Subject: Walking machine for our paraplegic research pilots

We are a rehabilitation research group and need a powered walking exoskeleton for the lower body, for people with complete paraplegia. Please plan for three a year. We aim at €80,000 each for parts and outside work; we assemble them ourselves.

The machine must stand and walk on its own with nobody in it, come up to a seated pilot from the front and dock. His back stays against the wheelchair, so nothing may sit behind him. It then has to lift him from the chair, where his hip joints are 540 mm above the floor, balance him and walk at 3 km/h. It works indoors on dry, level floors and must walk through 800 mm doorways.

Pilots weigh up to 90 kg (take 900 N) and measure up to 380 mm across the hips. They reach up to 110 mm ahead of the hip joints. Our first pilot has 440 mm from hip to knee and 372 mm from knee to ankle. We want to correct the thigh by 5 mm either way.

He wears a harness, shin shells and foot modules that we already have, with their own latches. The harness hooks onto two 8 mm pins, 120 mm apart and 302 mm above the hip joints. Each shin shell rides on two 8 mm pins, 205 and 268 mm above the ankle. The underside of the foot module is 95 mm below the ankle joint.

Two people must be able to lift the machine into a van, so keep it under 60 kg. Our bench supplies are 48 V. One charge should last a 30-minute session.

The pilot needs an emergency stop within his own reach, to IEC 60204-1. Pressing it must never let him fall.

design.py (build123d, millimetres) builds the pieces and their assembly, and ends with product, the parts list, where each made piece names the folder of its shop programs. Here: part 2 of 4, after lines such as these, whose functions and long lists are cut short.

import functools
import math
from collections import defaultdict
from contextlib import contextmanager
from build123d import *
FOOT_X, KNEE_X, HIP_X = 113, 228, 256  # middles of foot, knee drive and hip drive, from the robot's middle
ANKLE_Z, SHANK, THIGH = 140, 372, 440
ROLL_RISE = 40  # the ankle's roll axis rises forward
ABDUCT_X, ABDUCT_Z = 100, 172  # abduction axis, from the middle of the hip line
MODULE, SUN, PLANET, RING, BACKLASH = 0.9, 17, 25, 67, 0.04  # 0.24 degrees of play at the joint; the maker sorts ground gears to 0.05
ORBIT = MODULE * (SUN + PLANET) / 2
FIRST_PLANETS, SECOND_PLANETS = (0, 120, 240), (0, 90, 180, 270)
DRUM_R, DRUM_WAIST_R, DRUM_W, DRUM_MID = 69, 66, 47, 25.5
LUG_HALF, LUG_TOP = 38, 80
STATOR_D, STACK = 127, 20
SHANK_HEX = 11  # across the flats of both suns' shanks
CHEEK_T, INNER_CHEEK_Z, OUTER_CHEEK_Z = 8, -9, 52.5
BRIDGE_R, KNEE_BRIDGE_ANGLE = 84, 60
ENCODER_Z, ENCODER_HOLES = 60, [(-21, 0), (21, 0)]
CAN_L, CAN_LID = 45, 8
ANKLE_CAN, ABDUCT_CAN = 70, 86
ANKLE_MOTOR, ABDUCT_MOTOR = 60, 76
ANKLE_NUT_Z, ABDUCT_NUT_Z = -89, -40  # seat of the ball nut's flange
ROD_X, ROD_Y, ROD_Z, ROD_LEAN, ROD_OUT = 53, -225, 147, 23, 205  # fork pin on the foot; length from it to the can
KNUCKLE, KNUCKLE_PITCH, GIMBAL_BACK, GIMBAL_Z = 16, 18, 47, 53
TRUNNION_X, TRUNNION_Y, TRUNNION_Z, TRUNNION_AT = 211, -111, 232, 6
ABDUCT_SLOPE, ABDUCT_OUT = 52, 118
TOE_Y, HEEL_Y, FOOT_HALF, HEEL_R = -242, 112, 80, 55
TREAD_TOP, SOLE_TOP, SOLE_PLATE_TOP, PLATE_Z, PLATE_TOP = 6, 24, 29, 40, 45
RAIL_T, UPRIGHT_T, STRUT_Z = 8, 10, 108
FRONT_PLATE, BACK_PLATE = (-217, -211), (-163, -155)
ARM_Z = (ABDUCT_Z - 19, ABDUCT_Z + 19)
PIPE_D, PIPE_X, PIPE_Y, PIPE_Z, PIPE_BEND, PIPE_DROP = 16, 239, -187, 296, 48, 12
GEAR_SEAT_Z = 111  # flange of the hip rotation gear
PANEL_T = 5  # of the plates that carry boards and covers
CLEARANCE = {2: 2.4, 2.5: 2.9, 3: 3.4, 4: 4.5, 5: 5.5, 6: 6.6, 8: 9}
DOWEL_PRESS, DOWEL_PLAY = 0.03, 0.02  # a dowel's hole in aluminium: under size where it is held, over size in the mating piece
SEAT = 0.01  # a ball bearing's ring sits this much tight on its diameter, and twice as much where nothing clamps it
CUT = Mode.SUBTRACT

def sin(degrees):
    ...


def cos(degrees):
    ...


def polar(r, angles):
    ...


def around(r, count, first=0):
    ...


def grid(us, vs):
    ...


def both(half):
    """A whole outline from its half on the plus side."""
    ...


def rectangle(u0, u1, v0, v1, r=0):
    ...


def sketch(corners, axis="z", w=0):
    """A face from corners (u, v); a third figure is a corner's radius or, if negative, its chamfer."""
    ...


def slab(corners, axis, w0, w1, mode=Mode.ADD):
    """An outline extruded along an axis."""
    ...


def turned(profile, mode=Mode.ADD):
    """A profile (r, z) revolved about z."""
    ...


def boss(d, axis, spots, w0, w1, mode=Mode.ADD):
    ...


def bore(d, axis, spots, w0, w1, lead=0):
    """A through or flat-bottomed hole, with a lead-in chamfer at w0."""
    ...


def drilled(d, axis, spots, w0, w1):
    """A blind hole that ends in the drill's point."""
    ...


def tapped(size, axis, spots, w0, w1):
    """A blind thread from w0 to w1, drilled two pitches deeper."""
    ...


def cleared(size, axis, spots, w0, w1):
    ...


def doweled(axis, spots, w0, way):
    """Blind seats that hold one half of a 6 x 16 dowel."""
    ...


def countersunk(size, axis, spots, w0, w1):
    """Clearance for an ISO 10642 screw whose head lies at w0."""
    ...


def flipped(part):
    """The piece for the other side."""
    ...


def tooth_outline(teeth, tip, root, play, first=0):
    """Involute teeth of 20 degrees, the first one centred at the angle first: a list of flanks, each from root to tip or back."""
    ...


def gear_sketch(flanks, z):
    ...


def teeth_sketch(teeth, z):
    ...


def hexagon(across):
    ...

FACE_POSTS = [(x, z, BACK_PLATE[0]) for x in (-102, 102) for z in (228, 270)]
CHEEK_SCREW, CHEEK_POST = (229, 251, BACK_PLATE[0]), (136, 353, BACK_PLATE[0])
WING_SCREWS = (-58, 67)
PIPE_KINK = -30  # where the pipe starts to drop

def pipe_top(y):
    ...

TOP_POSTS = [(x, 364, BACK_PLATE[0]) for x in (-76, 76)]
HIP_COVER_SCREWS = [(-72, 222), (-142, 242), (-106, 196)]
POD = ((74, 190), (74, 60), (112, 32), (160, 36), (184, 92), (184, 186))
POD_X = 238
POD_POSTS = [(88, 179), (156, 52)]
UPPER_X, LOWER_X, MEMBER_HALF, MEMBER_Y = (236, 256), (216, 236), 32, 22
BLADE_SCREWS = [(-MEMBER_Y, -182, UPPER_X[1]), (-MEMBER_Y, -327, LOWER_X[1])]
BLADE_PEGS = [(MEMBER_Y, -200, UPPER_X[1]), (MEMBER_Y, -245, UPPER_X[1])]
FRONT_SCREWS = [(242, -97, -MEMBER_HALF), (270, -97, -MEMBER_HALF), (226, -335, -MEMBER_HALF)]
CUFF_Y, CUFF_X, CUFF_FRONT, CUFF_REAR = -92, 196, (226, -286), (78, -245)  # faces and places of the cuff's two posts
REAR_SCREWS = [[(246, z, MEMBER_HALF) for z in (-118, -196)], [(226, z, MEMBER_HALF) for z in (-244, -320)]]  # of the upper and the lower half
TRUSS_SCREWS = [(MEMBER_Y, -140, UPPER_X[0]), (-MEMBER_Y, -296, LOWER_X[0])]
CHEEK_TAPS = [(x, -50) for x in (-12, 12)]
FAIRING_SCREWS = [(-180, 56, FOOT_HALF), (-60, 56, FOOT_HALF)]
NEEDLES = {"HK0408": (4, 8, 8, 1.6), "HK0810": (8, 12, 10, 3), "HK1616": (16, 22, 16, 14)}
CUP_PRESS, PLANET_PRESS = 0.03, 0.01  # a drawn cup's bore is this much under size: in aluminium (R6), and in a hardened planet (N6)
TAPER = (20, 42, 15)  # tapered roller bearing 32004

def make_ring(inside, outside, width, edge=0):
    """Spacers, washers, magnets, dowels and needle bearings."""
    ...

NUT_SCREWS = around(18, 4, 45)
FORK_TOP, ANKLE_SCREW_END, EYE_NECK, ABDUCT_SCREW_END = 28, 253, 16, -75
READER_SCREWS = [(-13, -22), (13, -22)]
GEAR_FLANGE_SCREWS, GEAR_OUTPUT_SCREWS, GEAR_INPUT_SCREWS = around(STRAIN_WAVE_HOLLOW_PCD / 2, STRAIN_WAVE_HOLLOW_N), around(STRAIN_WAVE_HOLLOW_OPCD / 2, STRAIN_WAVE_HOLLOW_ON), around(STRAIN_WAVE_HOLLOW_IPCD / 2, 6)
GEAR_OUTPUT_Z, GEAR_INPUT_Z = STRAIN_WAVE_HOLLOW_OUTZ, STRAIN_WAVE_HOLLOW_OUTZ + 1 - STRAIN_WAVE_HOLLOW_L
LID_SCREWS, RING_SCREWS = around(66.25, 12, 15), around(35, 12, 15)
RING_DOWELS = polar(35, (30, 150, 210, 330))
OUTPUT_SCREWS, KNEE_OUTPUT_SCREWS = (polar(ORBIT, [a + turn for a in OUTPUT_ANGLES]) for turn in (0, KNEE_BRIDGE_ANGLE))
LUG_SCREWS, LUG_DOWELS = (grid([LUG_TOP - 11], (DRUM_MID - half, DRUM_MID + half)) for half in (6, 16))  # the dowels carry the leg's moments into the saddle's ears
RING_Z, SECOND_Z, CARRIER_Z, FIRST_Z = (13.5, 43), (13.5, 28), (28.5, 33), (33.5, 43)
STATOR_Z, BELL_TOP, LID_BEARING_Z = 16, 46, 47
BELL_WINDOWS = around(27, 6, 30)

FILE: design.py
def make_rotor_bell():
    with BuildPart() as bell:
        turned([(0, 43.5), (39.3, 43.5), (39.3, 14.2), (45, 14.2), (45, 13.5), (47.5 - SEAT, 13.5), (47.5 - SEAT, 4.5, -0.4), (49, 4.5), (49, STATOR_Z), (41.98, STATOR_Z), (41.98, BELL_TOP, -0.5),
                (14, BELL_TOP), (14, LID_BEARING_Z), (12.5 + SEAT / 2, LID_BEARING_Z), (12.5 + SEAT / 2, LID_BEARING_Z + 7, -0.4), (0, LID_BEARING_Z + 7)])
        slab(hexagon(SHANK_HEX + 0.04), "z", 43.5, LID_BEARING_Z + 7, CUT)
        bore(14, "z", BELL_WINDOWS, BELL_TOP, 43.5)
    return bell.part


def ring_gaps():
    """The inner teeth's gaps, with the first on +x."""
    return tooth_outline(RING, MODULE * (RING / 2 + 1.25), MODULE * (RING / 2 - 0.85), -BACKLASH)


def make_ring_gear():
    with BuildPart() as ring:
        turned([(0, 9.5), (32.48, 9.5, -0.3), (32.48, RING_Z[0]), (38.6, RING_Z[0]), (38.6, 24), (35.5, 27), (35.5, RING_Z[1], -0.5), (0, RING_Z[1])])
        extrude(gear_sketch(ring_gaps(), 9.5), amount=RING_Z[1] - 9.5, dir=(0, 0, 1), mode=CUT)
        tapped(3, "z", RING_SCREWS, RING_Z[0], RING_Z[0] + 7.5)
        drilled(2.98, "z", RING_DOWELS, RING_Z[0], RING_Z[0] + 7.5)
    return ring.part


def planet(width, needle):
    with BuildPart() as gear:
        extrude(teeth_sketch(PLANET, 0), amount=width, dir=(0, 0, 1))
        bore(NEEDLES[needle][1] - PLANET_PRESS, "z", [(0, 0)], width, 0, 0.3)
    return gear.part


def make_first_planet():
    return planet(FIRST_Z[1] - FIRST_Z[0], "HK0408")


def make_second_planet():
    return planet(SECOND_Z[1] - SECOND_Z[0], "HK0810")


MAGNET_Z, STUB_D = 55, 2.98  # the first sun's stub slips into its 683 bearing with retaining compound, since no anvil can back that ring


def make_first_sun():
    with BuildPart() as sun:
        extrude(teeth_sketch(SUN, FIRST_Z[0]), amount=43.5 - FIRST_Z[0], dir=(0, 0, 1))
        slab(hexagon(SHANK_HEX), "z", 43.5, MAGNET_Z)
        turned([(0, CARRIER_Z[1] - 3), (STUB_D / 2, CARRIER_Z[1] - 3, -0.2), (STUB_D / 2, CARRIER_Z[1]), (2.1, CARRIER_Z[1]), (2.1, FIRST_Z[0]), (0, FIRST_Z[0])])
    return sun.part


def make_second_sun():
    with BuildPart() as sun:
        extrude(teeth_sketch(SUN, SECOND_Z[0]), amount=CARRIER_Z[0] - SECOND_Z[0], dir=(0, 0, 1))
        slab(hexagon(SHANK_HEX), "z", *CARRIER_Z)
        turned([(0, 4.5), (5, 4.5, -0.4), (5, 12.5), (6.2, 12.5), (6.2, SECOND_Z[0]), (0, SECOND_Z[0])])
        bore(7, "z", [(0, 0)], CARRIER_Z[1], CARRIER_Z[1] - 3)
        drilled(5, "z", [(0, 0)], CARRIER_Z[1], 20)
    return sun.part


def make_first_carrier():
    with BuildPart() as carrier:
        turned([(0, CARRIER_Z[0]), (27, CARRIER_Z[0], -0.4), (27, CARRIER_Z[1], -0.4), (0, CARRIER_Z[1])])
        slab(hexagon(SHANK_HEX + 0.04), "z", *CARRIER_Z, CUT)
        bore(3.98, "z", polar(ORBIT, FIRST_PLANETS), CARRIER_Z[1], CARRIER_Z[0])
    return carrier.part


PILOT_D = 25


def make_output_carrier():
    with BuildPart() as carrier:
        turned([(0, -6), (PILOT_D / 2 - 0.02, -6, -0.5), (PILOT_D / 2 - 0.02, -1), (25 + SEAT / 2, -1, -0.4), (25 + SEAT / 2, 9.5), (27, 9.5), (27, 13), (13 - SEAT, 13, -0.4), (13 - SEAT, 4.5), (11, 4.5), (11, 3.5), (0, 3.5)])
        bore(7.98, "z", polar(ORBIT, SECOND_PLANETS), 13, -1)
        bore(5, "z", OUTPUT_SCREWS, -1, 13)
    return carrier.part


# The cheeks of a fork lie in the drive's frame, their arm toward -y
CHEEK_HALF = 32
BRIDGE_SCREWS, BRIDGE_DOWELS = grid((-15, 0, 15), [-BRIDGE_R]), grid((-26, 26), [-BRIDGE_R])
HEAD_SCREWS, HEAD_DOWELS = grid((-22, 22), (-85, -97)), grid((-11, 11), [-91])


def make_outer_cheek():
    z = OUTER_CHEEK_Z
    with BuildPart() as cheek:
        slab(both([(CHEEK_HALF, -93, 3), (CHEEK_HALF, -79, 8), (27.5, -70, 12), (38, -20, 60), (38, 38, 37.9)]), "z", z, z + CHEEK_T + 1)
        bore(65 - 2 * SEAT, "z", [(0, 0)], z, z + 7, 0.4)
        bore(61, "z", [(0, 0)], z, z + CHEEK_T + 1)
        countersunk(6, "z", BRIDGE_SCREWS, z + CHEEK_T + 1, z)
        bore(6 + DOWEL_PLAY, "z", BRIDGE_DOWELS, z, z + CHEEK_T + 1)
        bore(3, "z", CHEEK_TAPS, z, z + CHEEK_T + 1)
        slab(rectangle(-5, 5, -72, -42, 4.5), "z", z, z + CHEEK_T + 1, CUT)
    return cheek.part


def output_face(screws, turn):
    """The planets' pins reach into the cheek and drive it; its collar holds the output bearing against the carrier's shoulder."""
    z = INNER_CHEEK_Z
    turned(rectangle(25.1, 27.2, z + CHEEK_T, 2.45))
    bore(PILOT_D, "z", [(0, 0)], z + CHEEK_T, z, 0.4)
    cleared(5, "z", screws, z, z + CHEEK_T)
    bore(8 + DOWEL_PLAY, "z", polar(ORBIT, [a + turn for a in SECOND_PLANETS]), z, z + CHEEK_T)


def make_hip_cheek():
    z = INNER_CHEEK_Z
    with BuildPart() as cheek:
        slab(both([(28, -104, 4), (CHEEK_HALF, -20, 40), (CHEEK_HALF, CHEEK_HALF, 31.9)]), "z", z, z + CHEEK_T)
        output_face(OUTPUT_SCREWS, 0)
        slab([(0, -32, 4), (16, -72, 4), (-16, -72, 4)], "z", z, z + CHEEK_T, CUT)
        cleared(6, "z", HEAD_SCREWS, z, z + CHEEK_T)
        bore(6 + DOWEL_PLAY, "z", HEAD_DOWELS, z, z + CHEEK_T)
    return cheek.part


BRACKET_SCREWS, BRACKET_DOWELS, BRACKET_Z = grid((-50, -26), (-74, -50)), grid([-38], (-78, -46)), -62  # y and z from the knee axis


def on_knee_cheek(y, z):
    """A spot across the knee in the frame of its cheeks, whose arm points forward and down."""
    return (y * cos(KNEE_BRIDGE_ANGLE) - z * sin(KNEE_BRIDGE_ANGLE), y * sin(KNEE_BRIDGE_ANGLE) + z * cos(KNEE_BRIDGE_ANGLE))


def make_left_knee_cheek():
    z, half = INNER_CHEEK_Z, CHEEK_HALF
    with BuildPart() as cheek:
        slab([(half, half, 31.9), (half, -14, 20), (*on_knee_cheek(-14, -86), 6), (*on_knee_cheek(-62, -86), 6), (-half, -93, 3), (-half, half, 31.9)], "z", z, z + CHEEK_T)
        output_face(KNEE_OUTPUT_SCREWS, KNEE_BRIDGE_ANGLE)
        countersunk(5, "z", [on_knee_cheek(*p) for p in BRACKET_SCREWS], z + CHEEK_T, z)
        countersunk(6, "z", BRIDGE_SCREWS, z, z + CHEEK_T)
        bore(6 + DOWEL_PLAY, "z", [*BRIDGE_DOWELS, *(on_knee_cheek(*p) for p in BRACKET_DOWELS)], z, z + CHEEK_T)
    return cheek.part


def make_right_knee_cheek():
    return flipped(make_left_knee_cheek())


BRIDGE_HALF = (OUTER_CHEEK_Z - INNER_CHEEK_Z - CHEEK_T) / 2
HORN_INSIDE, HORN_TIP, HORN_OUTSIDE = [(-71, -29, 40), (-71, 26, 70)], (-40.5, -51.5), [(-73, 38, 80), (-83, 0, 30)]  # y and z from the knee axis, but for the tip its two y; the knee's stop


def make_knee_bridge():
    """Its horn runs round the drum under the thigh's front cover, and meets the lower member's front ear when the knee is straight."""
    horn = [*HORN_INSIDE, (HORN_TIP[0], SADDLE_FOOT), (HORN_TIP[1], SADDLE_FOOT, 2), *HORN_OUTSIDE]
    with BuildPart() as bridge:
        bar = rectangle(-CHEEK_HALF, CHEEK_HALF, -BRIDGE_R - 8, -BRIDGE_R + 8, 2)
        slab([*bar[:3], *((*on_knee_cheek(y, z), *r) for y, z, *r in horn)], "z", -BRIDGE_HALF, BRIDGE_HALF)
        for way in (-1, 1):
            tapped(6, "z", BRIDGE_SCREWS, way * BRIDGE_HALF, way * (BRIDGE_HALF - 14))
        bore(6 - DOWEL_PRESS, "z", BRIDGE_DOWELS, -BRIDGE_HALF, BRIDGE_HALF)  # reamed through, so that both cheeks' bearings come in line
    return bridge.part


# ================================================================ screw drives of ankle and abduction
STACK_Z, CAN_TOP, CAN_LEAD_X = 17, CAN_L + CAN_LID, 23


def can_screws(outside):
    return around(outside / 2 - 2.5, 8, 22.5)


def can_body(outside, motor):
    r, seat = outside / 2, motor / 2 + 0.02
    turned([(27.5 - SEAT, 0, -0.4), (r, 0, -1.5), (r, CAN_L - 12), (r + 0.5, CAN_L - 11.5), (r + 0.5, CAN_L), (seat, CAN_L, -0.3), (seat, STACK_Z), (motor / 2 - 1.5, STACK_Z), (motor / 2 - 1.5, 12), (25.5, 12), (25.5, 10), (27.5 - SEAT, 10)])
    tapped(2.5, "z", can_screws(outside), CAN_L, CAN_L - 7)


def make_ankle_can():
    with BuildPart() as can:
        can_body(ANKLE_CAN, ANKLE_MOTOR)
    return can.part


def make_abduction_can():
    with BuildPart() as can:
        can_body(ABDUCT_CAN, ABDUCT_MOTOR)
        for way in (-1, 1):  # trunnion pins
            drilled(8 - DOWEL_PRESS, "y", [(0, TRUNNION_AT)], way * ABDUCT_CAN / 2, way * (ABDUCT_CAN / 2 - 11))
    return can.part


def lid_features(outside, motor):
    boss(outside + 1, "z", [(0, 0)], CAN_L, CAN_TOP)
    boss(motor, "z", [(0, 0)], CAN_L - 2, CAN_L)
    bore(32 - 2 * SEAT, "z", [(0, 0)], CAN_TOP, CAN_TOP - 7, 0.4)
    bore(28.5, "z", [(0, 0)], CAN_TOP, CAN_L - 2)
    cleared(2.5, "z", can_screws(outside), CAN_TOP, CAN_L)
    bore(2.5, "z", READER_SCREWS, CAN_TOP, CAN_L - 2)
    bore(6, "z", [(-CAN_LEAD_X, 0), (CAN_LEAD_X, 0)], CAN_TOP, CAN_L - 2)  # motor leads, either hand


LUG_FACE = GIMBAL_BACK - KNUCKLE / 2


def make_ankle_lid():
    with BuildPart() as lid:
        slab(rectangle(-8, 8, 21, LUG_FACE, 1), "z", CAN_L, GIMBAL_Z + 6)
        lid_features(ANKLE_CAN, ANKLE_MOTOR)
        tapped(6, "y", [(0, GIMBAL_Z)], LUG_FACE, LUG_FACE - 13)
    return lid.part


def make_abduction_lid():
    with BuildPart() as lid:
        lid_features(ABDUCT_CAN, ABDUCT_MOTOR)
    return lid.part


SLEEVE_THREAD, SLEEVE_END = (CAN_TOP - 0.5, CAN_TOP + 6.5), CAN_TOP + 19  # M20 x 1


def sleeve(seat, neck):
    with BuildPart() as part:
        turned([(14, seat, -0.4), (22, seat, -0.5), (22, seat + 20), *neck, (19.5, -3), (19.5, 0), (17.5 + SEAT / 2, 0), (17.5 + SEAT / 2, STACK_Z, -0.4), (14.98, STACK_Z), (14.98, STACK_Z + STACK + 2, -0.4), (10, STACK_Z + STACK + 2),
                (10, SLEEVE_THREAD[1], -0.6), (8.98, SLEEVE_THREAD[1]), (8.98, SLEEVE_END, -0.3), (8, SLEEVE_END), (8, seat + 35), (14, seat + 35)])
        tapped(4, "z", NUT_SCREWS, seat, seat + 10)
    return part.part


def make_ankle_sleeve():
    z = ANKLE_NUT_Z
    return sleeve(z, [(17.5, z + 25), (17.5, z + 40), (13, z + 45), (13, -10)])


def make_abduction_sleeve():
    return sleeve(ABDUCT_NUT_Z, [(19.5, ABDUCT_NUT_Z + 23)])


GUARD_L, FORK_FLOOR = 72, 17


def make_guard_tube():
    return make_ring(18, 20, GUARD_L)


def make_guard_plug():
    with BuildPart() as plug:
        turned([(0, 0), (7.5, 0), (7.5, -6), (9.02, -6, -0.6), (9.02, 0), (10, 0), (10, 2, -1), (0, 2)])
    return plug.part


def make_rod_fork():
    with BuildPart() as fork:
        slab([(-8, -8, 7.9), (8, -8, 7.9), (8, FORK_TOP), (-8, FORK_TOP)], "y", -13, 13)
        slab(rectangle(-KNUCKLE / 2, KNUCKLE / 2, -9, FORK_FLOOR), "x", -8, 8, CUT)
        bore(8 - DOWEL_PRESS, "y", [(0, 0)], -13, 13)
        cleared(6, "z", [(0, 0)], FORK_TOP, FORK_FLOOR)
        bore(10, "z", [(0, 0)], FORK_TOP, FORK_TOP - 4.5)
    return fork.part


def make_knuckle():
    """The block of a universal joint: one hole along y at the origin, one along x above it."""
    half = KNUCKLE / 2 - 0.1
    with BuildPart() as block:
        slab([(-half, -half, half - 0.1), (half, -half, half - 0.1), (half, KNUCKLE_PITCH + half), (-half, KNUCKLE_PITCH + half)], "y", -half, half)
        slab([(-half, -10), (half, -10), (half, KNUCKLE_PITCH + half, half - 0.1), (-half, KNUCKLE_PITCH + half, half - 0.1)], "x", -half, half, Mode.INTERSECT)
        bore(8.03, "y", [(0, 0)], -half, half)
        bore(8.03, "x", [(0, KNUCKLE_PITCH)], -half, half)
    return block.part


def make_rod_eye():
    with BuildPart() as eye:
        slab([(-9, -EYE_NECK), (9, -EYE_NECK), (9, 9, 8.9), (-9, 9, 8.9)], "y", -6, 6)
        bore(8.03, "y", [(0, 0)], -6, 6)
        bore(6, "z", [(0, 0)], -EYE_NECK, -EYE_NECK + 10)
        bore(5, "z", [(0, 0)], -EYE_NECK, 0)
    return eye.part


# ================================================================ hip rotation: z from the hip axis
TURN_TOP, TURN_STACK_Z, TURN_LEAD_Z, TURN_SCREWS = 166, 149, 143, around(39, 8, 22.5)
TURN_INPUT_Z = GEAR_SEAT_Z - GEAR_INPUT_Z


def make_rotation_housing():
    z = GEAR_SEAT_Z
    with BuildPart() as housing:
        turned([(37, z, -0.4), (47.5, z), (47.5, z + 11, -0.5), (43, z + 15.5), (43, TURN_TOP), (35.02, TURN_TOP, -0.4), (35.02, TURN_STACK_Z), (33.5, TURN_STACK_Z), (33.5, z + 26.5), (37, z + 26.5)])
        tapped(3, "z", GEAR_FLANGE_SCREWS, z, z + 7)
        tapped(4, "z", TURN_SCREWS, TURN_TOP, TURN_TOP - 12)
        bore(6, "y", [(0, TURN_LEAD_Z)], 43, 33)  # motor leads
    return housing.part


def make_rotation_hub():
    z = TURN_INPUT_Z
    with BuildPart() as hub:
        turned([(0, z), (17, z), (17, z - 2.5, -0.3), (22, z - 2.5), (22, TURN_STACK_Z), (19.98, TURN_STACK_Z), (19.98, TURN_STACK_Z + 12, -0.4), (5, TURN_STACK_Z + 12), (5, ARM_Z[1] - 5), (0, ARM_Z[1] - 5)])
        cleared(3, "z", GEAR_INPUT_SCREWS, TURN_STACK_Z + 12, z)
    return hub.part


SADDLE_T, SADDLE_FOOT, YOKE_TOP = 8, LUG_TOP - 18, GEAR_SEAT_Z - GEAR_OUTPUT_Z
TAIL_SCREWS = [(y, (LUG_TOP + YOKE_TOP) / 2) for y in (58, 68)]  # the pod turns with the leg


def make_hip_yoke():
    tail = HIP_X - POD_X
    with BuildPart() as yoke:
        slab(rectangle(-DRUM_MID - 3, DRUM_MID + 3, -LUG_HALF - SADDLE_T, LUG_HALF + SADDLE_T, 5), "z", SADDLE_FOOT, YOKE_TOP)
        slab(rectangle(-LUG_HALF, LUG_HALF, -LUG_HALF, LUG_HALF), "z", SADDLE_FOOT, LUG_TOP, CUT)
        slab(both([(tail + 5.5, LUG_HALF), (tail + 5.5, LUG_HALF + SADDLE_T), (tail, LUG_HALF + SADDLE_T, 5.4), (tail, 73, 1)]), "z", LUG_TOP, YOKE_TOP)
        cleared(4, "z", GEAR_OUTPUT_SCREWS, LUG_TOP, YOKE_TOP)
        bore(7.6, "z", GEAR_OUTPUT_SCREWS, LUG_TOP, LUG_TOP + 4.5)
        bore(28, "z", [(0, 0)], LUG_TOP, YOKE_TOP)
        for way in (-1, 1):
            countersunk(5, "y", [(z - DRUM_MID, y) for y, z in LUG_SCREWS], way * (LUG_HALF + SADDLE_T), way * LUG_HALF)
            bore(6 + DOWEL_PLAY, "y", [(z - DRUM_MID, y) for y, z in LUG_DOWELS], way * (LUG_HALF + SADDLE_T), way * LUG_HALF)
            tapped(4, "x", TAIL_SCREWS, way * tail, way * (tail - 9))
    return yoke.part


# ================================================================ thigh: the members lie about y = 0, z from the hip axis
HEAD_X = (HIP_X - DRUM_MID + INNER_CHEEK_Z + CHEEK_T, HIP_X - DRUM_MID + OUTER_CHEEK_Z)
HEAD_Z, UPPER_END, LOWER_END = (-74, -104), -286, -190
LAP_SCREWS, LAP_SLOT = grid((-MEMBER_Y, MEMBER_Y), (-222, -268)), 26  # they clamp the thigh at the length that its adjuster sets
ADJUSTER_X, ADJUSTER_TOP, ADJUSTER_L, LUG_T = sum(UPPER_X) / 2, HEAD_Z[1] - 6, 120, 6
LUG_FEET = [(sum(LOWER_X) / 2 - 1, y) for y in (-7, 7)]
TRAY_SCREWS = [(MEMBER_Y, -160), (MEMBER_Y, -182)]
CUFF_ARM_T, CUFF_ARM_SCREWS, CUFF_POSTS = 8, grid([MEMBER_Y], (-11, 11)), (60, 12)


def make_upper_member():
    (x0, x1), half = UPPER_X, MEMBER_HALF
    with BuildPart() as member:
        slab([(HEAD_X[0], HEAD_Z[0]), (HEAD_X[1], HEAD_Z[0]), (HEAD_X[1], HEAD_Z[1]), (x1, HEAD_Z[1]), (x1, UPPER_END), (x0, UPPER_END), (x0, HEAD_Z[1]), (HEAD_X[0], HEAD_Z[1])], "y", -half, half)
        slab(both([(half, UPPER_END, 4), (half, HEAD_Z[0], -6)]), "x", *HEAD_X, Mode.INTERSECT)
        slab(rectangle(-13, 13, UPPER_END + 16, ADJUSTER_TOP, 7), "x", x0, x1, CUT)
        bore(6, "z", [(ADJUSTER_X, 0)], HEAD_Z[0], ADJUSTER_TOP)
        tapped(6, "x", HEAD_SCREWS, HEAD_X[0], HEAD_X[0] + 14)
        tapped(6, "x", BRIDGE_SCREWS, HEAD_X[1], HEAD_X[1] - 13)
        doweled("x", HEAD_DOWELS, HEAD_X[0], 1)
        doweled("x", BRIDGE_DOWELS, HEAD_X[1], -1)
        for y, z in LAP_SCREWS:
            slab(rectangle(y - 3.3, y + 3.3, z - LAP_SLOT / 2, z + LAP_SLOT / 2, 3.29), "x", x0, x1, CUT)
        for way in (-1, 1):  # either hand
            tapped(3, "y", [p[:2] for p in (*FRONT_SCREWS[:2], *REAR_SCREWS[0])], way * half, way * (half - 6))
            tapped(3, "x", [(way * y, z) for y, z in TRAY_SCREWS], x1, x1 - 7)
            tapped(3, "x", [(way * TRUSS_SCREWS[0][0], TRUSS_SCREWS[0][1])], x0, x0 + 7)
            drilled(4.5, "x", [(way * y, z) for y, z, _ in BLADE_PEGS], x1, x1 - 5)
    return member.part


def make_lower_member():
    (x0, x1), half, top = LOWER_X, MEMBER_HALF, LUG_TOP + 12 - THIGH
    left = KNEE_X - DRUM_MID
    with BuildPart() as member:
        slab(both([(LUG_HALF, LUG_TOP - THIGH, 5.5), (LUG_HALF, SADDLE_FOOT - THIGH), (LUG_HALF + SADDLE_T, SADDLE_FOOT - THIGH, 1), (LUG_HALF + SADDLE_T, top, 5)]), "x", left, left + DRUM_W)
        slab(both([(half + 8, top - 1), (half + 8, top), (half, top, 6.5), (half, LOWER_END, 4)]), "x", x0, x1)
        slab(rectangle(-12, 12, top + 14, LOWER_END - 16, 9), "x", x0, x1, CUT)
        bore(6, "x", LAP_SCREWS, x1, x0)
        tapped(4, "z", LUG_FEET, LOWER_END, LOWER_END - 8)
        slab(rectangle(-6, 6, LUG_TOP - THIGH, top), "x", x1 + 3, left + DRUM_W, CUT)  # motor leads
        for way in (-1, 1):  # either hand
            countersunk(5, "y", [(left + z, y - THIGH) for y, z in LUG_SCREWS], way * (LUG_HALF + SADDLE_T), way * LUG_HALF)
            bore(6 + DOWEL_PLAY, "y", [(left + z, y - THIGH) for y, z in LUG_DOWELS], way * (LUG_HALF + SADDLE_T), way * LUG_HALF)
            tapped(3, "y", [p[:2] for p in (FRONT_SCREWS[2], *REAR_SCREWS[1])], way * half, way * (half - 6))
            tapped(3, "x", [(way * MEMBER_Y, BLADE_SCREWS[1][1])], x1, x1 - 6)
            tapped(3, "x", [(way * MEMBER_Y, TRUSS_SCREWS[1][1])], x0, x0 + 6)
            tapped(5, "x", [(way * y, CUFF_REAR[1] + z) for y, z in CUFF_ARM_SCREWS], x0, x0 + 10)
            tapped(6, "y", [CUFF_FRONT], way * half, way * (half - 10))
    return member.part


def make_adjuster_lug():
    with BuildPart() as lug:
        slab(rectangle(LOWER_X[0] + 2, UPPER_X[1] - 2, -12, 12, 3), "z", LOWER_END, LOWER_END + LUG_T)
        cleared(4, "z", LUG_FEET, LOWER_END, LOWER_END + LUG_T)
        cleared(6, "z", [(ADJUSTER_X, 0)], LOWER_END, LOWER_END + LUG_T)
    return lug.part


def make_adjuster_screw():
    with BuildPart() as screw:
        turned([(0, 0), (3, 0), (3, -ADJUSTER_L, -0.6), (0, -ADJUSTER_L)])
    return screw.part


def make_adjuster_wheel():
    with BuildPart() as wheel:  # DIN 466
        turned([(3, 0), (6, 0), (6, 7.8), (12, 7.8, -0.5), (12, 13.8, -0.5), (3, 13.8)])
    return wheel.part


def make_nut():
    with BuildPart() as nut:  # ISO 4032, M6
        slab(hexagon(10), "z", 0, 5.2)
        bore(6, "z", [(0, 0)], 0, 5.2)
    return nut.part


DRIVER, DRIVER_HOLES, DRIVER_STAND, STAND = (76, 60), grid((-34, 34), (-26, 26)), 10, 5  # driver board; the height of its spacers, and of the other boards'
SERVO, SERVO_AT = (30, 35), [(-16, -3), (16, -3)]
SERVO_PINS = [(x, 13) for x in (6, 11.5, 0.5, -3, -6.5)]  # supply and phases
TRAY_AT = (70, -160)


def swung(spots, middle, turn):
    return [(middle[0] + u * cos(turn) - v * sin(turn), middle[1] + u * sin(turn) + v * cos(turn), *more) for u, v, *more in spots]


def make_thigh_tray():
    """Carries and cools the drivers of hip and knee"""
    with BuildPart() as tray:
        slab([(14, -190, 3), (36, -190, 3), (36, -202, 3), (104, -202, 4), (104, -126, 4), (100, -118, 2), (38, -118, 3), (36, -150, 3), (14, -150, 3)], "x", -PANEL_T / 2, PANEL_T / 2)
        cleared(3, "x", TRAY_SCREWS, -PANEL_T / 2, PANEL_T / 2)
        bore(3, "x", swung(DRIVER_HOLES, TRAY_AT, 90), -PANEL_T / 2, PANEL_T / 2)
    return tray.part


# The cuff's strap turns right three times about upright lines. Each run: length or radius, angle, and the height of its middle at its end
CUFF_T, CUFF_HALF, CUFF_START = 3, 32, (276, CUFF_Y - 1.5, -240)
CUFF_RUNS = [(94, 0, -322), (70, 90, -346), (64, 0, -320), (60, 90, -248), (12.5, 0, -238), (10, 90, -230), (26, 0, -226)]
BUCKLES = [(264, -252), CUFF_FRONT]
CUFF_SLOPE = 41


@functools.cache
def make_left_cuff():
    at, heading, runs = Vector(CUFF_START), 180, []
    for size, angle, height in CUFF_RUNS:
        sections, steps = [], 8 if angle else 1
        for k in range(steps + 1):
            way = heading - angle * k / steps
            aside = Vector(size * (sin(heading) - sin(way)), size * (cos(way) - cos(heading))) if angle else Vector(cos(way), sin(way)) * size * k
            middle = at + aside + Vector(0, 0, (height - at.Z) * k / steps)
            sections.append(Wire.make_polygon([middle + Vector(-sin(way) * u, cos(way) * u, v) for u, v, _ in rectangle(-CUFF_T / 2, CUFF_T / 2, -CUFF_HALF, CUFF_HALF)]))
        runs.append(Solid.make_loft(sections))
        at, heading = middle, way
    with BuildPart() as cuff:
        add(runs)
        cleared(6, "y", [CUFF_FRONT], CUFF_Y, CUFF_Y - CUFF_T)
        cleared(6, "x", [CUFF_REAR], CUFF_X, CUFF_X - CUFF_T)
    return cuff.part


def make_right_cuff():
    return flipped(make_left_cuff())


def make_buckle():
    with BuildPart() as buckle:
        slab(rectangle(-17, 17, -27, 27, 4), "z", 0, 7)
        for u in (-10, 10):
            slab(rectangle(u - 3, u + 3, -22, 22, 1.5), "z", 0, 7, CUT)
        cleared(6, "z", [(0, 0)], 0, 3)
        bore(11, "z", [(0, 0)], 3, 7)
    return buckle.part


def make_cuff_arm():
    """Reaches back from the lower member to the cuff's rear post"""
    y = CUFF_REAR[0]
    with BuildPart() as arm:
        slab([(MEMBER_Y - 9, -19, 4), (MEMBER_HALF, -19, 10), (y + 9, -8, 6), (y + 9, 8, 6), (MEMBER_HALF, 19, 10), (MEMBER_Y - 9, 19, 4)], "x", -CUFF_ARM_T, 0)
        countersunk(5, "x", CUFF_ARM_SCREWS, -CUFF_ARM_T, 0)
        bore(6, "x", [(y, 0)], -CUFF_ARM_T, 0)
    return arm.part


def make_cuff_post(length):
    with BuildPart() as post:
        slab(hexagon(10), "z", 0, length)
        turned([(0, 0), (3, 0), (3, -8, -0.6), (0, -8)])
        bore(6, "z", [(0, 0)], length, length - 9)
    return post.part


# ================================================================ shank: y and z from the ankle
BAR_Y, BAR_HALF, BAR_TOP = (-96, -82), 26, SHANK - 34
ROLL_Z, ROLL_HALF = (119, 153), 26  # the roll bearings' block, along their axis
GIMBAL_Y = ROD_Y + (ROD_OUT + GIMBAL_Z + KNUCKLE_PITCH) * sin(ROD_LEAN) + GIMBAL_BACK * cos(ROD_LEAN)
GIMBAL_UP = ROD_Z - ANKLE_Z + (ROD_OUT + GIMBAL_Z + KNUCKLE_PITCH) * cos(ROD_LEAN) - GIMBAL_BACK * sin(ROD_LEAN)
CROSSHEAD_SCREWS = [(x, GIMBAL_UP) for x in (-14, 14)]
BAR_SCREWS = grid((-14, 14), (SHANK + BRACKET_Z - 12, SHANK + BRACKET_Z + 12))
BAR_ROW = grid((-14, 14), range(SHANK + BRACKET_Z - 36, SHANK + BRACKET_Z + 13, 12))  # sets the shank's length
SHIN_PINS = [(0, 205), (0, 268)]  # the pilot's shin shell rides on them in its two curved slots
ROLL_CAP_SCREWS = grid((-21, 21), (-21, 21))
ROLL_FRAME = Rot(90 - ROLL_RISE, 0, 0)

def on_roll(y, z):
    """A spot of the shank in the frame whose z is the roll axis."""
    return (y * sin(ROLL_RISE) + z * cos(ROLL_RISE), z * sin(ROLL_RISE) - y * cos(ROLL_RISE))


def make_shank():
    (z0, z1), (front, back), half = ROLL_Z, BAR_Y, ROLL_HALF
    with BuildPart() as shank:
        slab([(-half, z0, 3), (half, z0), (*on_roll(-72, 118), 20), (*on_roll(back, 165), 60), on_roll(back, BAR_TOP), on_roll(front, BAR_TOP), (*on_roll(front, 140), 40), (half + 4, z1, 10.5), (-half, z1, 3)], "x", -BAR_HALF, BAR_HALF)
        bore(36, "z", [(0, 0)], z0, z1)
        bore(TAPER[1] - 0.04, "z", [(0, 0)], z0, z0 + 15, 0.5)
        bore(TAPER[1] - 0.04, "z", [(0, 0)], z1, z1 - 15, 0.5)
        tapped(3, "z", ROLL_CAP_SCREWS, z1, z1 - 7)
        for d, spots in ((CLEARANCE[6], BAR_ROW + CROSSHEAD_SCREWS), (6, SHIN_PINS)):
            add([Solid.make_cylinder(d / 2, back - front, Plane((x, front, z), z_dir=(0, 1, 0))).moved(ROLL_FRAME.inverse()) for x, z in spots], mode=CUT)
    return shank.part


def make_crosshead():
    half, back = ROD_X - KNUCKLE / 2, BAR_Y[1] - GIMBAL_Y
    with BuildPart() as head:
        slab(both([(half, back, -1), (half, 8, -1)]), "z", -9, 9)
        bore(6, "y", [(x, 0) for x, _ in CROSSHEAD_SCREWS], back, 8)
        for way in (-1, 1):
            tapped(6, "x", [(0, 0)], way * half, way * (half - 13))
    return head.part


BRACKET_X = KNEE_X - DRUM_MID + INNER_CHEEK_Z - FOOT_X


def make_knee_bracket():
    """Turns from the knee drive to the front of the shin in three segments."""
    x, y = BRACKET_X, BAR_Y[1]
    with BuildPart() as bracket:
        slab([(-BAR_HALF, y, 2), (BAR_HALF + 1, y, 2), (42, -62, 12), (x, -62), (x, -14), (x - 18, -14, 4), (x - 22, -34, 12), (20, y + 18, 20), (-BAR_HALF, y + 18, 4)], "z", -22, 22)
        tapped(5, "x", [(u, v - BRACKET_Z) for u, v in BRACKET_SCREWS], x, x - 12)
        doweled("x", [(u, v - BRACKET_Z) for u, v in BRACKET_DOWELS], x, -1)
        tapped(6, "y", [(u, v - SHANK - BRACKET_Z) for u, v in BAR_SCREWS], y, y + 13)
    return bracket.part


def make_roll_cap():
    z = ROLL_Z[1]
    with BuildPart() as cap:
        slab(rectangle(-ROLL_HALF, ROLL_HALF, -ROLL_HALF + 1, ROLL_HALF - 1, 4), "z", z, z + 12)
        bore(34, "z", [(0, 0)], z + 12, z)
        cleared(3, "z", ROLL_CAP_SCREWS, z + 12, z)
        bore(2.5, "z", ENCODER_HOLES, z + 12, z)
    return cap.part


BOX_AT, BOX_TURN, BOX_HALF, BOX_DEEP = (14, SHANK + 20), 230, (42, 34), 32


def make_knee_plate():
    """Carries and cools the ankle's drivers, ahead of the knee."""
    with BuildPart() as plate:
        slab(swung(rectangle(-BOX_HALF[0], BOX_HALF[0], -BOX_HALF[1], BOX_HALF[1], 6), BOX_AT, BOX_TURN), "y", -PANEL_T / 2, PANEL_T / 2)
        slab(rectangle(-22, 22, SHANK + BRACKET_Z - 21, BOX_AT[1] - 20, 4), "y", -PANEL_T / 2, PANEL_T / 2)
        cleared(6, "y", BAR_SCREWS, -PANEL_T, PANEL_T)
        bore(3, "y", swung(DRIVER_HOLES, BOX_AT, BOX_TURN), -PANEL_T, PANEL_T)
    return plate.part


def make_driver_cover():
    """Stands on the driver board's corners and takes its screws; z from the board's underside."""
    (u, v), top = BOX_HALF, BOX_DEEP - DRIVER_STAND
    outside = [sketch(rectangle(-u + k, u - k, -v + k, v - k, 6), "z", z) for k, z in ((0, 0.3 - DRIVER_STAND), (0, top - 7), (6, top))]
    with BuildPart() as cover:
        loft(outside, ruled=True)
        loft([sketch(rectangle(-u + k, u - k, -v + k, v - k, 4), "z", z) for k, z in ((2, -DRIVER_STAND), (2, top - 8), (7, top - 2))], ruled=True, mode=CUT)
        boss(7.4, "z", DRIVER_HOLES, 1.6, 2.6)  # the foot stays inside the board's bare ring
        boss(9.5, "z", DRIVER_HOLES, 2.6, top - 1)
        loft(outside, ruled=True, mode=Mode.INTERSECT)
        cleared(3, "z", DRIVER_HOLES, 1.6, 4.6)
        bore(6.5, "z", DRIVER_HOLES, 4.6, top + 1)  # DIN 974, M3
        slab(rectangle(-28.5, 28.5, -DRIVER_STAND, 18), "y", 20, v + 1, CUT)  # plugs and looms
        slab(both([(8, -DRIVER_STAND), (8, 1.5), (28.5, 1.5), (28.5, 18)]), "y", -20, -v - 1, CUT)
        for way in (-1, 1):
            slab(rectangle(-28.5, 28.5, 18, top), "y", way * (v - 4.5), way * v, CUT)
    return cover.part


# ================================================================ ankle arch, in the roll frame
ARCH_HALF, LINK_X, BEAM_Z = 17, (69, 79), (100, 116)
LINK_SCREWS = grid((-9, 9), (50, 66))
ROLL_THREAD = (ROLL_Z[1] - 0.5, ROLL_Z[1] + 6.5)  # M20 x 1


def make_arch():
    (z0, z1), x = BEAM_Z, LINK_X[0]
    with BuildPart() as arch:
        slab(both([(30, z0, 10), (x - 11, 72, 10), (x - 11, 42, 2), (x, 42), (x, 82, 6), (36, z1, 6)]), "y", -ARCH_HALF, ARCH_HALF)
        bore(20, "z", [(0, 0)], z0, z1, 0.4)
        for way in (-1, 1):
            bore(5, "x", LINK_SCREWS, way * x, way * (x - 11))
            slab(rectangle(way * 44 - 9, way * 44 + 9, -8, 8, 4.5), "z", 70, z1, CUT)
    return arch.part


def make_arch_link():
    half = (LINK_X[1] - LINK_X[0]) / 2
    with BuildPart() as link:
        slab(both([(ARCH_HALF, -ARCH_HALF, ARCH_HALF - 0.1), (ARCH_HALF, 76, -4)]), "x", -half, half)
        slab(rectangle(-8, 8, 20, 39, 3.5), "x", -half, half, CUT)
        boss(20, "x", [(0, 0)], -half, -half - 3.5)
        bore(8, "x", [(0, 0)], half, -half - 3.5)
        countersunk(5, "x", LINK_SCREWS, half, -half)
    return link.part


def make_roll_shaft():
    z = BEAM_Z[0]
    with BuildPart() as shaft:
        turned([(0, z - 4), (14, z - 4, -1), (14, z), (10.02, z), (10.02, ROLL_THREAD[0] - 0.5), (10, ROLL_THREAD[0]), (10, ROLL_THREAD[1], -0.6), (8.5, ROLL_THREAD[1]), (8.5, ROLL_THREAD[1] + 0.5), (0, ROLL_THREAD[1] + 0.5)])
    return shaft.part


# ================================================================ foot
CELLS, CELL_D = grid((-48, 48), (-190, 56)), 28
AMPLIFIER, AMPLIFIER_Y = (40, 50, 7), -40  # between the sole's plates
RAIL_X = FOOT_HALF - RAIL_T / 2
RAIL_SCREWS = grid((-RAIL_X, RAIL_X), (-204, -130, -85, -40, 0, 34))
TOE_BACK, TOE_TOP = TOE_Y + 26, 118
TOE_SCREWS, TOE_FEET = [(TOE_Y + 13, z) for z in (62, 102)], [(x, TOE_Y + 13) for x in (-46, 46)]
UPRIGHT_SCREWS = grid((-16, 16), (62, 88))
TOE_PIN = (ROD_Y - KNUCKLE_PITCH * sin(ROD_LEAN), ROD_Z - KNUCKLE_PITCH * cos(ROD_LEAN))
STRUT_Y, STRUT_BLOCK_Y = (-204, -18), -208
WEDGE_AT, WEDGE_SCREWS = (52, -31), [(0, -3), (0, 15)]


def sole_outline(less=0):
    return both([(FOOT_HALF - less, TOE_Y + less, 6), (FOOT_HALF - less, HEEL_Y - less, HEEL_R - less)])


def make_tread():
    with BuildPart() as tread:
        slab(sole_outline(), "z", 0, TREAD_TOP)
    return tread.part


def make_sole_cushion():
    with BuildPart() as cushion:
        slab(sole_outline(1), "z", TREAD_TOP, SOLE_TOP)
        bore(20, "z", CELLS, TREAD_TOP, SOLE_TOP)
    return cushion.part


def make_sole_plate():
    with BuildPart() as plate:
        slab(sole_outline(), "z", SOLE_TOP, SOLE_PLATE_TOP)
        cleared(5, "z", CELLS, SOLE_TOP, SOLE_PLATE_TOP)
        slab(rectangle(-26, 26, -170, 36, 20), "z", SOLE_TOP, SOLE_PLATE_TOP, CUT)
    return plate.part


def make_load_cell():
    high = PLATE_Z - SOLE_PLATE_TOP
    with BuildPart() as cell:
        turned([(2.5, 0), (CELL_D / 2, 0), (CELL_D / 2, high - 2, -0.5), (7, high - 2), (7, high), (2.5, high)])
    return cell.part


def make_foot_plate():
    with BuildPart() as plate:
        slab(sole_outline(), "z", PLATE_Z, PLATE_TOP)
        countersunk(5, "z", CELLS, PLATE_TOP, PLATE_Z)
        cleared(4, "z", RAIL_SCREWS, PLATE_Z, PLATE_TOP)
        cleared(5, "z", TOE_FEET, PLATE_Z, PLATE_TOP)
        cleared(4, "z", [(way * WEDGE_AT[0], WEDGE_AT[1] + y) for way in (-1, 1) for _, y in WEDGE_SCREWS], PLATE_Z, PLATE_TOP)
    return plate.part


def make_side_rail():
    half = RAIL_T / 2
    with BuildPart() as rail:
        slab([(TOE_Y, PLATE_TOP), (50, PLATE_TOP), (50, 58, 3), (26, 98, 6), (-30, 98, 6), (-52, 68, 30), (-180, 68, 30), (-197, TOE_TOP, 4), (TOE_Y, TOE_TOP, 3)], "x", -half, half)
        tapped(4, "z", [(0, y) for x, y in RAIL_SCREWS if x > 0], PLATE_TOP, PLATE_TOP + 8)
        cleared(5, "x", TOE_SCREWS, half, -half)
        bore(5, "x", UPRIGHT_SCREWS, half, -half)
        bore(3, "x", [p[:2] for p in FAIRING_SCREWS], half, -half)
        bore(4, "x", [(STRUT_BLOCK_Y, STRUT_Z - 11)], half, -half)
    return rail.part


def make_upright():
    """x from its inner face."""
    with BuildPart() as upright:
        slab(both([(26, 52, 3), (26, ANKLE_Z + 26, 25.9)]), "x", 0, UPRIGHT_T)
        bore(26 - 2 * SEAT, "x", [(0, ANKLE_Z)], UPRIGHT_T, 2, 0.4)
        bore(22, "x", [(0, ANKLE_Z)], UPRIGHT_T, 0)
        cleared(5, "x", UPRIGHT_SCREWS, UPRIGHT_T, 0)
        bore(2.5, "x", [(0, ANKLE_Z + u) for u, _ in ENCODER_HOLES], UPRIGHT_T, 0)
        for way in (-1, 1):  # either hand
            drilled(7, "y", [(UPRIGHT_T / 2, STRUT_Z)], way * 26, way * (-STRUT_Y[1] - 1))
    return upright.part


def make_strut():
    with BuildPart() as strut:
        length = STRUT_Y[1] - STRUT_Y[0] + 12
        turned([(0, 0), (3.48, 0, -0.4), (3.48, 7), (4, 7), (4, length - 17), (3.48, length - 17), (3.48, length, -0.4), (0, length)])
    return strut.part


def make_strut_block():
    with BuildPart() as block:
        slab(rectangle(-8, 8, -17, 6, 2), "x", -UPRIGHT_T / 2, UPRIGHT_T / 2)
        bore(7, "y", [(0, 0)], -8, 8)
        cleared(4, "x", [(0, -11)], -5, 5)
    return block.part


EAR_R, GUARD_SCREWS = 6, [(x, 104) for x in (-30, 30)]


def make_toe_block():
    half, (y, z), gap = FOOT_HALF - RAIL_T, TOE_PIN, KNUCKLE / 2
    with BuildPart() as block:
        slab(both([(28, 84, 6), (28, PLATE_TOP), (half, PLATE_TOP), (half, TOE_TOP)]), "y", TOE_Y, TOE_BACK)
        slab(both([(35, 92, 5), (35, 64, 6), (56, 64, 6), (56, 110, 6)]), "y", TOE_BACK, TOE_BACK - 15, CUT)  # pocket
        for x in (-ROD_X, ROD_X):
            for way in (-1, 1):
                slab([(y - 8, TOE_TOP), (y + 8, TOE_TOP), (y + 8, z + 8, EAR_R), (y - 8, z + 8, EAR_R)], "x", x + way * gap, x + way * (gap + 7))
            bore(8 - DOWEL_PRESS, "x", [(y, z)], x - gap - 7, x + gap + 7)
        for way in (-1, 1):
            tapped(5, "x", TOE_SCREWS, way * half, way * (half - 11))
        tapped(5, "z", TOE_FEET, PLATE_TOP, PLATE_TOP + 11)
        tapped(3, "y", GUARD_SCREWS, TOE_Y, TOE_Y + 7)
    return block.part


def make_toe_guard():
    with BuildPart() as guard:
        slab([(TOE_Y, 82), (TOE_Y - 4, 82, 1.5), (TOE_Y - 7, 120, 20), (TOE_Y - 8, 130, 1.5), (TOE_Y, 130)], "x", -FOOT_HALF, FOOT_HALF)
        slab(both([(FOOT_HALF - 4, 82, 4), (FOOT_HALF, 130, 4), (34, 130, 6), (26, 124, 6)]), "y", TOE_Y - 9, TOE_Y, Mode.INTERSECT)
        cleared(3, "y", GUARD_SCREWS, TOE_Y, TOE_Y - 3)
        bore(6.4, "y", GUARD_SCREWS, TOE_Y - 3, TOE_Y - 9)
    return guard.part


def make_dock_wedge():
    """Guides the pilot's foot module into the foot."""
    # That module, the shin shells and the harness are worn by the pilot, and are left out with their latches
    with BuildPart() as wedge:
        slab([(-22, 0), (22, 0), (22, 62, 3), (12, 62, 3), (-8, 10, 4), (-22, 8, 2)], "x", -8, 8)
        tapped(4, "z", WEDGE_SCREWS, 0, 9)
    return wedge.part


# ================================================================ waist and hip arms: from the middle of the hip line
ROD_PIN = (TRUNNION_X + ABDUCT_OUT * cos(ABDUCT_SLOPE), TRUNNION_Z - ABDUCT_OUT * sin(ABDUCT_SLOPE))
PIVOTS = [(x, ABDUCT_Z) for x in (-ABDUCT_X, ABDUCT_X)]
STAYS = [(242, 276), (155, 224)]  # hold the rear trunnion's cheek
BRACE_SCREWS = [(120, STAYS[1][1]), STAYS[1]]  # the outer one goes on into its stay
TRUNNION_CHEEK = (TRUNNION_Y + ABDUCT_CAN / 2 + 1, TRUNNION_Y + ABDUCT_CAN / 2 + 9)
BLOCK_X, BLOCK_Z, BAR_Z = (84, 128), (280, 312), (146, 158)
BATTERY_SCREWS, BLOCK_SCREWS = both([(20, 152), (60, 152)]), both([(92, 297), (120, 297)])
PIPE_SCREWS = (99, 113)
PANEL_SCREWS = [(x, 196) for x in (-54, 54)]
CONTROLLER_AT, CONTROLLER, CONTROLLER_HOLES = (0, 268), (100, 52), grid((-46, 46), (-22, 22))
BATTERY, BATTERY_X, FUSE_SCREWS = (71, 47, 130), 36, [(-15, 0), (15, 0)]
BATTERY_TOP, BATTERY_POLE = BAR_Z[1] + BATTERY[2], [(FUSE_SCREWS[1][0] - BATTERY_X, 0)]
POWER, POWER_HOLES = (150, 42), grid((-71, 71), (-17, 17))
IMU_AT, IMU_SCREWS = (72, 250), [(0, -14), (0, 14)]
STOP_Z = 362
STOP_DELAY = 10  # seconds for which drives and controller keep their supply after the stop button is pressed
STOP_SCREWS = [(x, STOP_Z + 4) for x in (-22, 22)]
DOCK_PINS = [(x, 302) for x in (-60, 60)]  # the pilot's harness latches behind their heads
ARM_BOSS = (FRONT_PLATE[1] + 0.5, BACK_PLATE[0] - 0.5)
BRACKET_FACE, COVER_BRACKET_SCREWS = 302, [(-44, 178), (-24, 178)]
POD_BOARD = (130, 106)


def mirrored(spots):
    return [(way * p[0], p[1]) for p in spots for way in (-1, 1)]


def make_front_plate():
    with BuildPart() as plate:
        slab(both([(108, BAR_Z[0], 8), (124, 160, 8), (124, 212, 10), (165, 214, 8), (165, 234, 8), (112, 258, 10), (90, 260, 4), (90, 270, 4), (94, 284, 4), (BLOCK_X[1], 284, 4), (BLOCK_X[1], 309, 4)]), "y", *FRONT_PLATE)
        bore(16 - DOWEL_PRESS, "y", PIVOTS, FRONT_PLATE[1], FRONT_PLATE[0], 0.4)
        cleared(5, "y", BATTERY_SCREWS + BLOCK_SCREWS, *FRONT_PLATE)
        cleared(6, "y", mirrored(BRACE_SCREWS), *FRONT_PLATE)
        bore(11, "y", [p[:2] for p in FACE_POSTS[::2]], *FRONT_PLATE)
        bore(4, "y", PANEL_SCREWS, *FRONT_PLATE)
        bore(3, "y", [(u, v + CONTROLLER_AT[1]) for u, v in CONTROLLER_HOLES] + [(IMU_AT[0] + u, IMU_AT[1] + v) for u, v in IMU_SCREWS], *FRONT_PLATE)
        slab(rectangle(-38, 38, 172, 232, 8), "y", *FRONT_PLATE, CUT)
        slab(rectangle(-36, 36, 299, 320, 5), "y", *FRONT_PLATE, CUT)  # battery leads
    return plate.part


def make_back_plate():
    x, z = TRUNNION_X, TRUNNION_Z
    with BuildPart() as plate:
        slab(both([(108, BAR_Z[0], 8), (122, 160, 8), (122, 186, 10), (108, 212, 7), (160, 213, 10), (x + 10, z - 14, 10), (240, 246, 10), (254, 280, 8), (240, 286, 6), (196, 280, 14), (160, 312, 20), (156, 356, 8), (88, 374, 10), (14, 380, 3), (14, STOP_Z - 14, 6)]), "y", *BACK_PLATE)
        bore(16.02, "y", PIVOTS, *BACK_PLATE, 0.4)
        bore(10, "y", mirrored([(x, z)]), BACK_PLATE[1], BACK_PLATE[0])
        cleared(5, "y", BATTERY_SCREWS + BLOCK_SCREWS, *BACK_PLATE)
        countersunk(6, "y", mirrored(STAYS[:1]), *BACK_PLATE)
        cleared(6, "y", mirrored(STAYS[1:]), *BACK_PLATE)
        cleared(3, "y", [p[:2] for p in FACE_POSTS + TOP_POSTS] + mirrored([CHEEK_POST]), *BACK_PLATE)
        bore(3, "y", STOP_SCREWS + mirrored([CHEEK_SCREW]), *BACK_PLATE)
        bore(6, "y", DOCK_PINS + mirrored(BRACE_SCREWS[:1]), *BACK_PLATE)
        for way in (-1, 1):
            for window in ([(118, 240, 6), (160, 248, 6), (160, 266, 6), (132, 280, 6)], [(22, 322, 7), (140, 322, 7), (126, 344, 7), (22, 352, 7)], rectangle(10, 68, 176, 270, 10)):
                slab([(way * p[0], *p[1:]) for p in window], "y", *BACK_PLATE, CUT)
    return plate.part


def make_pipe_block():
    half, middle = (BLOCK_X[1] - BLOCK_X[0]) / 2, sum(BLOCK_X) / 2
    with BuildPart() as block:
        slab(rectangle(FRONT_PLATE[1], BACK_PLATE[0], *BLOCK_Z), "x", -half, half)
        bore(PIPE_D + 0.1, "x", [(PIPE_Y, PIPE_Z)], half, -half, 0.4)
        for y, way in ((FRONT_PLATE[1], 1), (BACK_PLATE[0], -1)):
            tapped(5, "y", [(x - middle, z) for x, z in BLOCK_SCREWS if x > 0], y, y + way * 10)
        cleared(4, "z", [(x - middle, PIPE_Y) for x in PIPE_SCREWS], BLOCK_Z[1], PIPE_Z)
        bore(4, "z", [(x - middle, PIPE_Y) for x in PIPE_SCREWS], PIPE_Z, BLOCK_Z[0])
    return block.part


def make_waist_brace():
    """Boxes the two plates together under the abduction drive's thrust"""
    half = (BRACE_SCREWS[1][0] - BRACE_SCREWS[0][0]) / 2
    with BuildPart() as brace:
        slab(rectangle(-half - 9, half + 9, -9, 9, 4), "y", FRONT_PLATE[1], BACK_PLATE[0])
        cleared(6, "y", [(-half, 0), (half, 0)], FRONT_PLATE[1], BACK_PLATE[0])
    return brace.part


def make_battery_bar():
    with BuildPart() as bar:
        slab(rectangle(-72, 72, FRONT_PLATE[1], BACK_PLATE[0]), "z", *BAR_Z)
        for y, way in ((FRONT_PLATE[1], 1), (BACK_PLATE[0], -1)):
            tapped(5, "y", BATTERY_SCREWS, y, y + way * 10)
    return bar.part


def make_deck():
    with BuildPart() as deck:
        slab(rectangle(-122, 122, -22, 22, 4), "z", 0, 3)
        cleared(4, "z", mirrored([(x, 0) for x in PIPE_SCREWS]), 0, 3)
        bore(3, "z", POWER_HOLES, 0, 3)
        slab(rectangle(-50, 50, -8, 8, 7), "z", 0, 3, CUT)  # battery leads
    return deck.part


PIPE_START, PIPE_END, PIPE_WALL = BLOCK_X[0] + 4, 84, 3


def make_left_pipe():
    drop = math.tan(math.radians(PIPE_DROP))
    with BuildPart() as pipe:
        with BuildLine():
            FilletPolyline((PIPE_START, PIPE_Y, PIPE_Z), (PIPE_X, PIPE_Y, PIPE_Z), (PIPE_X, PIPE_KINK, PIPE_Z), (PIPE_X, PIPE_END, PIPE_Z - (PIPE_END - PIPE_KINK) * drop), radius=PIPE_BEND)
        with BuildSketch(Plane((PIPE_START, PIPE_Y, PIPE_Z), z_dir=(1, 0, 0))):
            Circle(PIPE_D / 2)
            Circle(PIPE_D / 2 - PIPE_WALL, mode=CUT)
        sweep()
        cleared(4, "z", [(x, PIPE_Y) for x in PIPE_SCREWS], PIPE_Z + PIPE_D, PIPE_Z - PIPE_D)
        for y in WING_SCREWS:
            bore(3, "z", [(PIPE_X, y)], pipe_top(y) + 1, pipe_top(y) - 5)
    return pipe.part


def make_right_pipe():
    return flipped(make_left_pipe())


def make_stay():
    length = TRUNNION_CHEEK[0] - BACK_PLATE[1]
    with BuildPart() as stay:
        turned([(0, 0), (8, 0, -0.4), (8, length, -0.4), (0, length)])
        tapped(6, "z", [(0, 0)], 0, 14)
        tapped(6, "z", [(0, 0)], length, length - 14)
    return stay.part


def make_trunnion_cheek():
    """Holds the abduction drive's rear pin; the waist pipe rests on its top."""
    x, z, top = TRUNNION_X, TRUNNION_Z, PIPE_Z - PIPE_D / 2
    with BuildPart() as cheek:
        slab([(146, 215, 6), (x + 10, z - 13, 12), (254, 272, 6), (250, top, 3), (230, top, 3), (200, 248, 20), (146, 233, 6)], "y", -4, 4)
        bore(10, "y", [(x, z)], -4, 4)
        cleared(6, "y", STAYS, -4, 4)
    return cheek.part


CRANK_X, CRANK_Y = (272, BRACKET_FACE), (-66, -45)
CRANK_HOLES = grid((278, 296), (-60, -51))
CRANK_SCREWS, CRANK_DOWELS = CRANK_HOLES[::3], CRANK_HOLES[1:3]  # crosswise; the dowels take the rod's thrust and twist


@functools.cache
def make_left_hip_arm():
    (z0, z1), (y0, y1), face = ARM_Z, ARM_BOSS, BRACKET_FACE
    with BuildPart() as arm:
        slab([(84, y0), (130, y0, 12), (162, -176, 30), (168, -100, 60), (188, -56, 30), (262, -48, 10.5), (CRANK_X[0], CRANK_Y[0], 3), (face, CRANK_Y[0]), (face, 46, 45),
              (228, 46, 40), (160, -32, 50), (138, -92, 80), (131, y1, 10.5), (84, y1)], "z", z0, z1)
        slab(rectangle(206, face, -70, 90), "z", z0, TURN_TOP, CUT)  # room for the rotation housing
        bore(NEEDLES["HK1616"][1] - CUP_PRESS, "y", [(ABDUCT_X, ABDUCT_Z)], y0, y1, 0.4)
        bore(30, "z", [(HIP_X, 0)], z1, TURN_TOP)
        bore(66, "z", [(HIP_X, 0)], TURN_TOP, z1 - 10)
        cleared(4, "z", [(HIP_X + u, v) for u, v in TURN_SCREWS], z1, TURN_TOP)
        cleared(6, "z", CRANK_SCREWS, z1, TURN_TOP)
        bore(6 + DOWEL_PLAY, "z", CRANK_DOWELS, z1, TURN_TOP)
        tapped(2.5, "z", [(HIP_X + u, v) for u, v in ENCODER_HOLES], z1, z1 - 6)
        tapped(4, "x", COVER_BRACKET_SCREWS, face, face - 9)
    return arm.part


def make_right_hip_arm():
    return flipped(make_left_hip_arm())


def make_left_crank():
    """Hangs under the hip arm and takes the abduction screw's eye."""
    (x0, x1), (x, z), slot = CRANK_X, ROD_PIN, (TRUNNION_Y - 6.1, TRUNNION_Y + 6.1)
    with BuildPart() as crank:
        slab(rectangle(x0, x1, *CRANK_Y), "z", z - 11, TURN_TOP)
        slab([(x1, CRANK_Y[0]), (x0, CRANK_Y[0]), (x0, slot[1]), (x + 14.5, slot[1], 5.5), (x + 14.5, slot[0], 5.5), (x0, slot[0]), (x0, slot[0] - 9, 2), (x1, slot[0] - 9, 4)], "z", z - 11, z + 11)
        drilled(8 - DOWEL_PRESS, "y", [ROD_PIN], slot[0] - 9, slot[1] + 10)
        tapped(6, "z", CRANK_SCREWS, TURN_TOP, TURN_TOP - 17)
        doweled("z", CRANK_DOWELS, TURN_TOP, -1)
    return crank.part


def make_right_crank():
    return flipped(make_left_crank())


def make_cover_bracket():
    with BuildPart() as bracket:
        slab([(-16, 170, 4), (-16, 190, 4), (-45, 194, 10), (-66, 231, 6), (-150, 251, 5), (-152, 236, 5), (-112, 187, 6), (-66, 170, 10)], "x", -PANEL_T / 2, PANEL_T / 2)
        cleared(4, "x", COVER_BRACKET_SCREWS, -PANEL_T / 2, PANEL_T / 2)
        bore(3, "x", HIP_COVER_SCREWS, -PANEL_T / 2, PANEL_T / 2)
    return bracket.part


def make_pod_plate():
    with BuildPart() as plate:
        slab([(74, 190, 12), (74, 108, 6), (52, 94, 2), (52, 78, 2), (74, 72, 6), *((*p, 12) for p in POD[1:-1]), (POD[-1][0], 190, 12)], "x", -PANEL_T / 2, PANEL_T / 2)
        cleared(4, "x", TAIL_SCREWS, -PANEL_T / 2, PANEL_T / 2)
        cleared(3, "x", POD_POSTS, -PANEL_T / 2, PANEL_T / 2)
        bore(3, "x", swung(DRIVER_HOLES, POD_BOARD, 0), -PANEL_T / 2, PANEL_T / 2)
    return plate.part


CAMERA_HALF, CAMERA_Z, SOCKET_Z, SOCKETS, PANEL_FACE, CAMERA_BACK = 52, 183, 216, (-22, 2, 22), -238, -225


def make_socket_panel():
    y = FRONT_PLATE[0]
    with BuildPart() as panel:
        slab(both([(44, 170, 4), (62, 190, 4), (62, 202, 4), (40, 228, 4)]), "y", CAMERA_BACK, y)
        slab(rectangle(-35, 35, 204, 228, 4), "y", PANEL_FACE, CAMERA_BACK)
        bore(12, "y", [(x, SOCKET_Z) for x in SOCKETS], PANEL_FACE, y)
        cleared(3, "y", [(x, CAMERA_Z) for x in (-22.5, 22.5)], CAMERA_BACK, y)
        cleared(4, "y", PANEL_SCREWS, CAMERA_BACK, y)
        slab(rectangle(-31, 31, 207, 240, 4), "y", PANEL_FACE + 12, y, CUT)  # the sockets' leads
    return panel.part


def make_belly_pad():
    with BuildPart() as pad:
        slab(rectangle(-76, 76, 166, 276, 14), "y", BACK_PLATE[1], BACK_PLATE[1] + 10)
    return pad.part
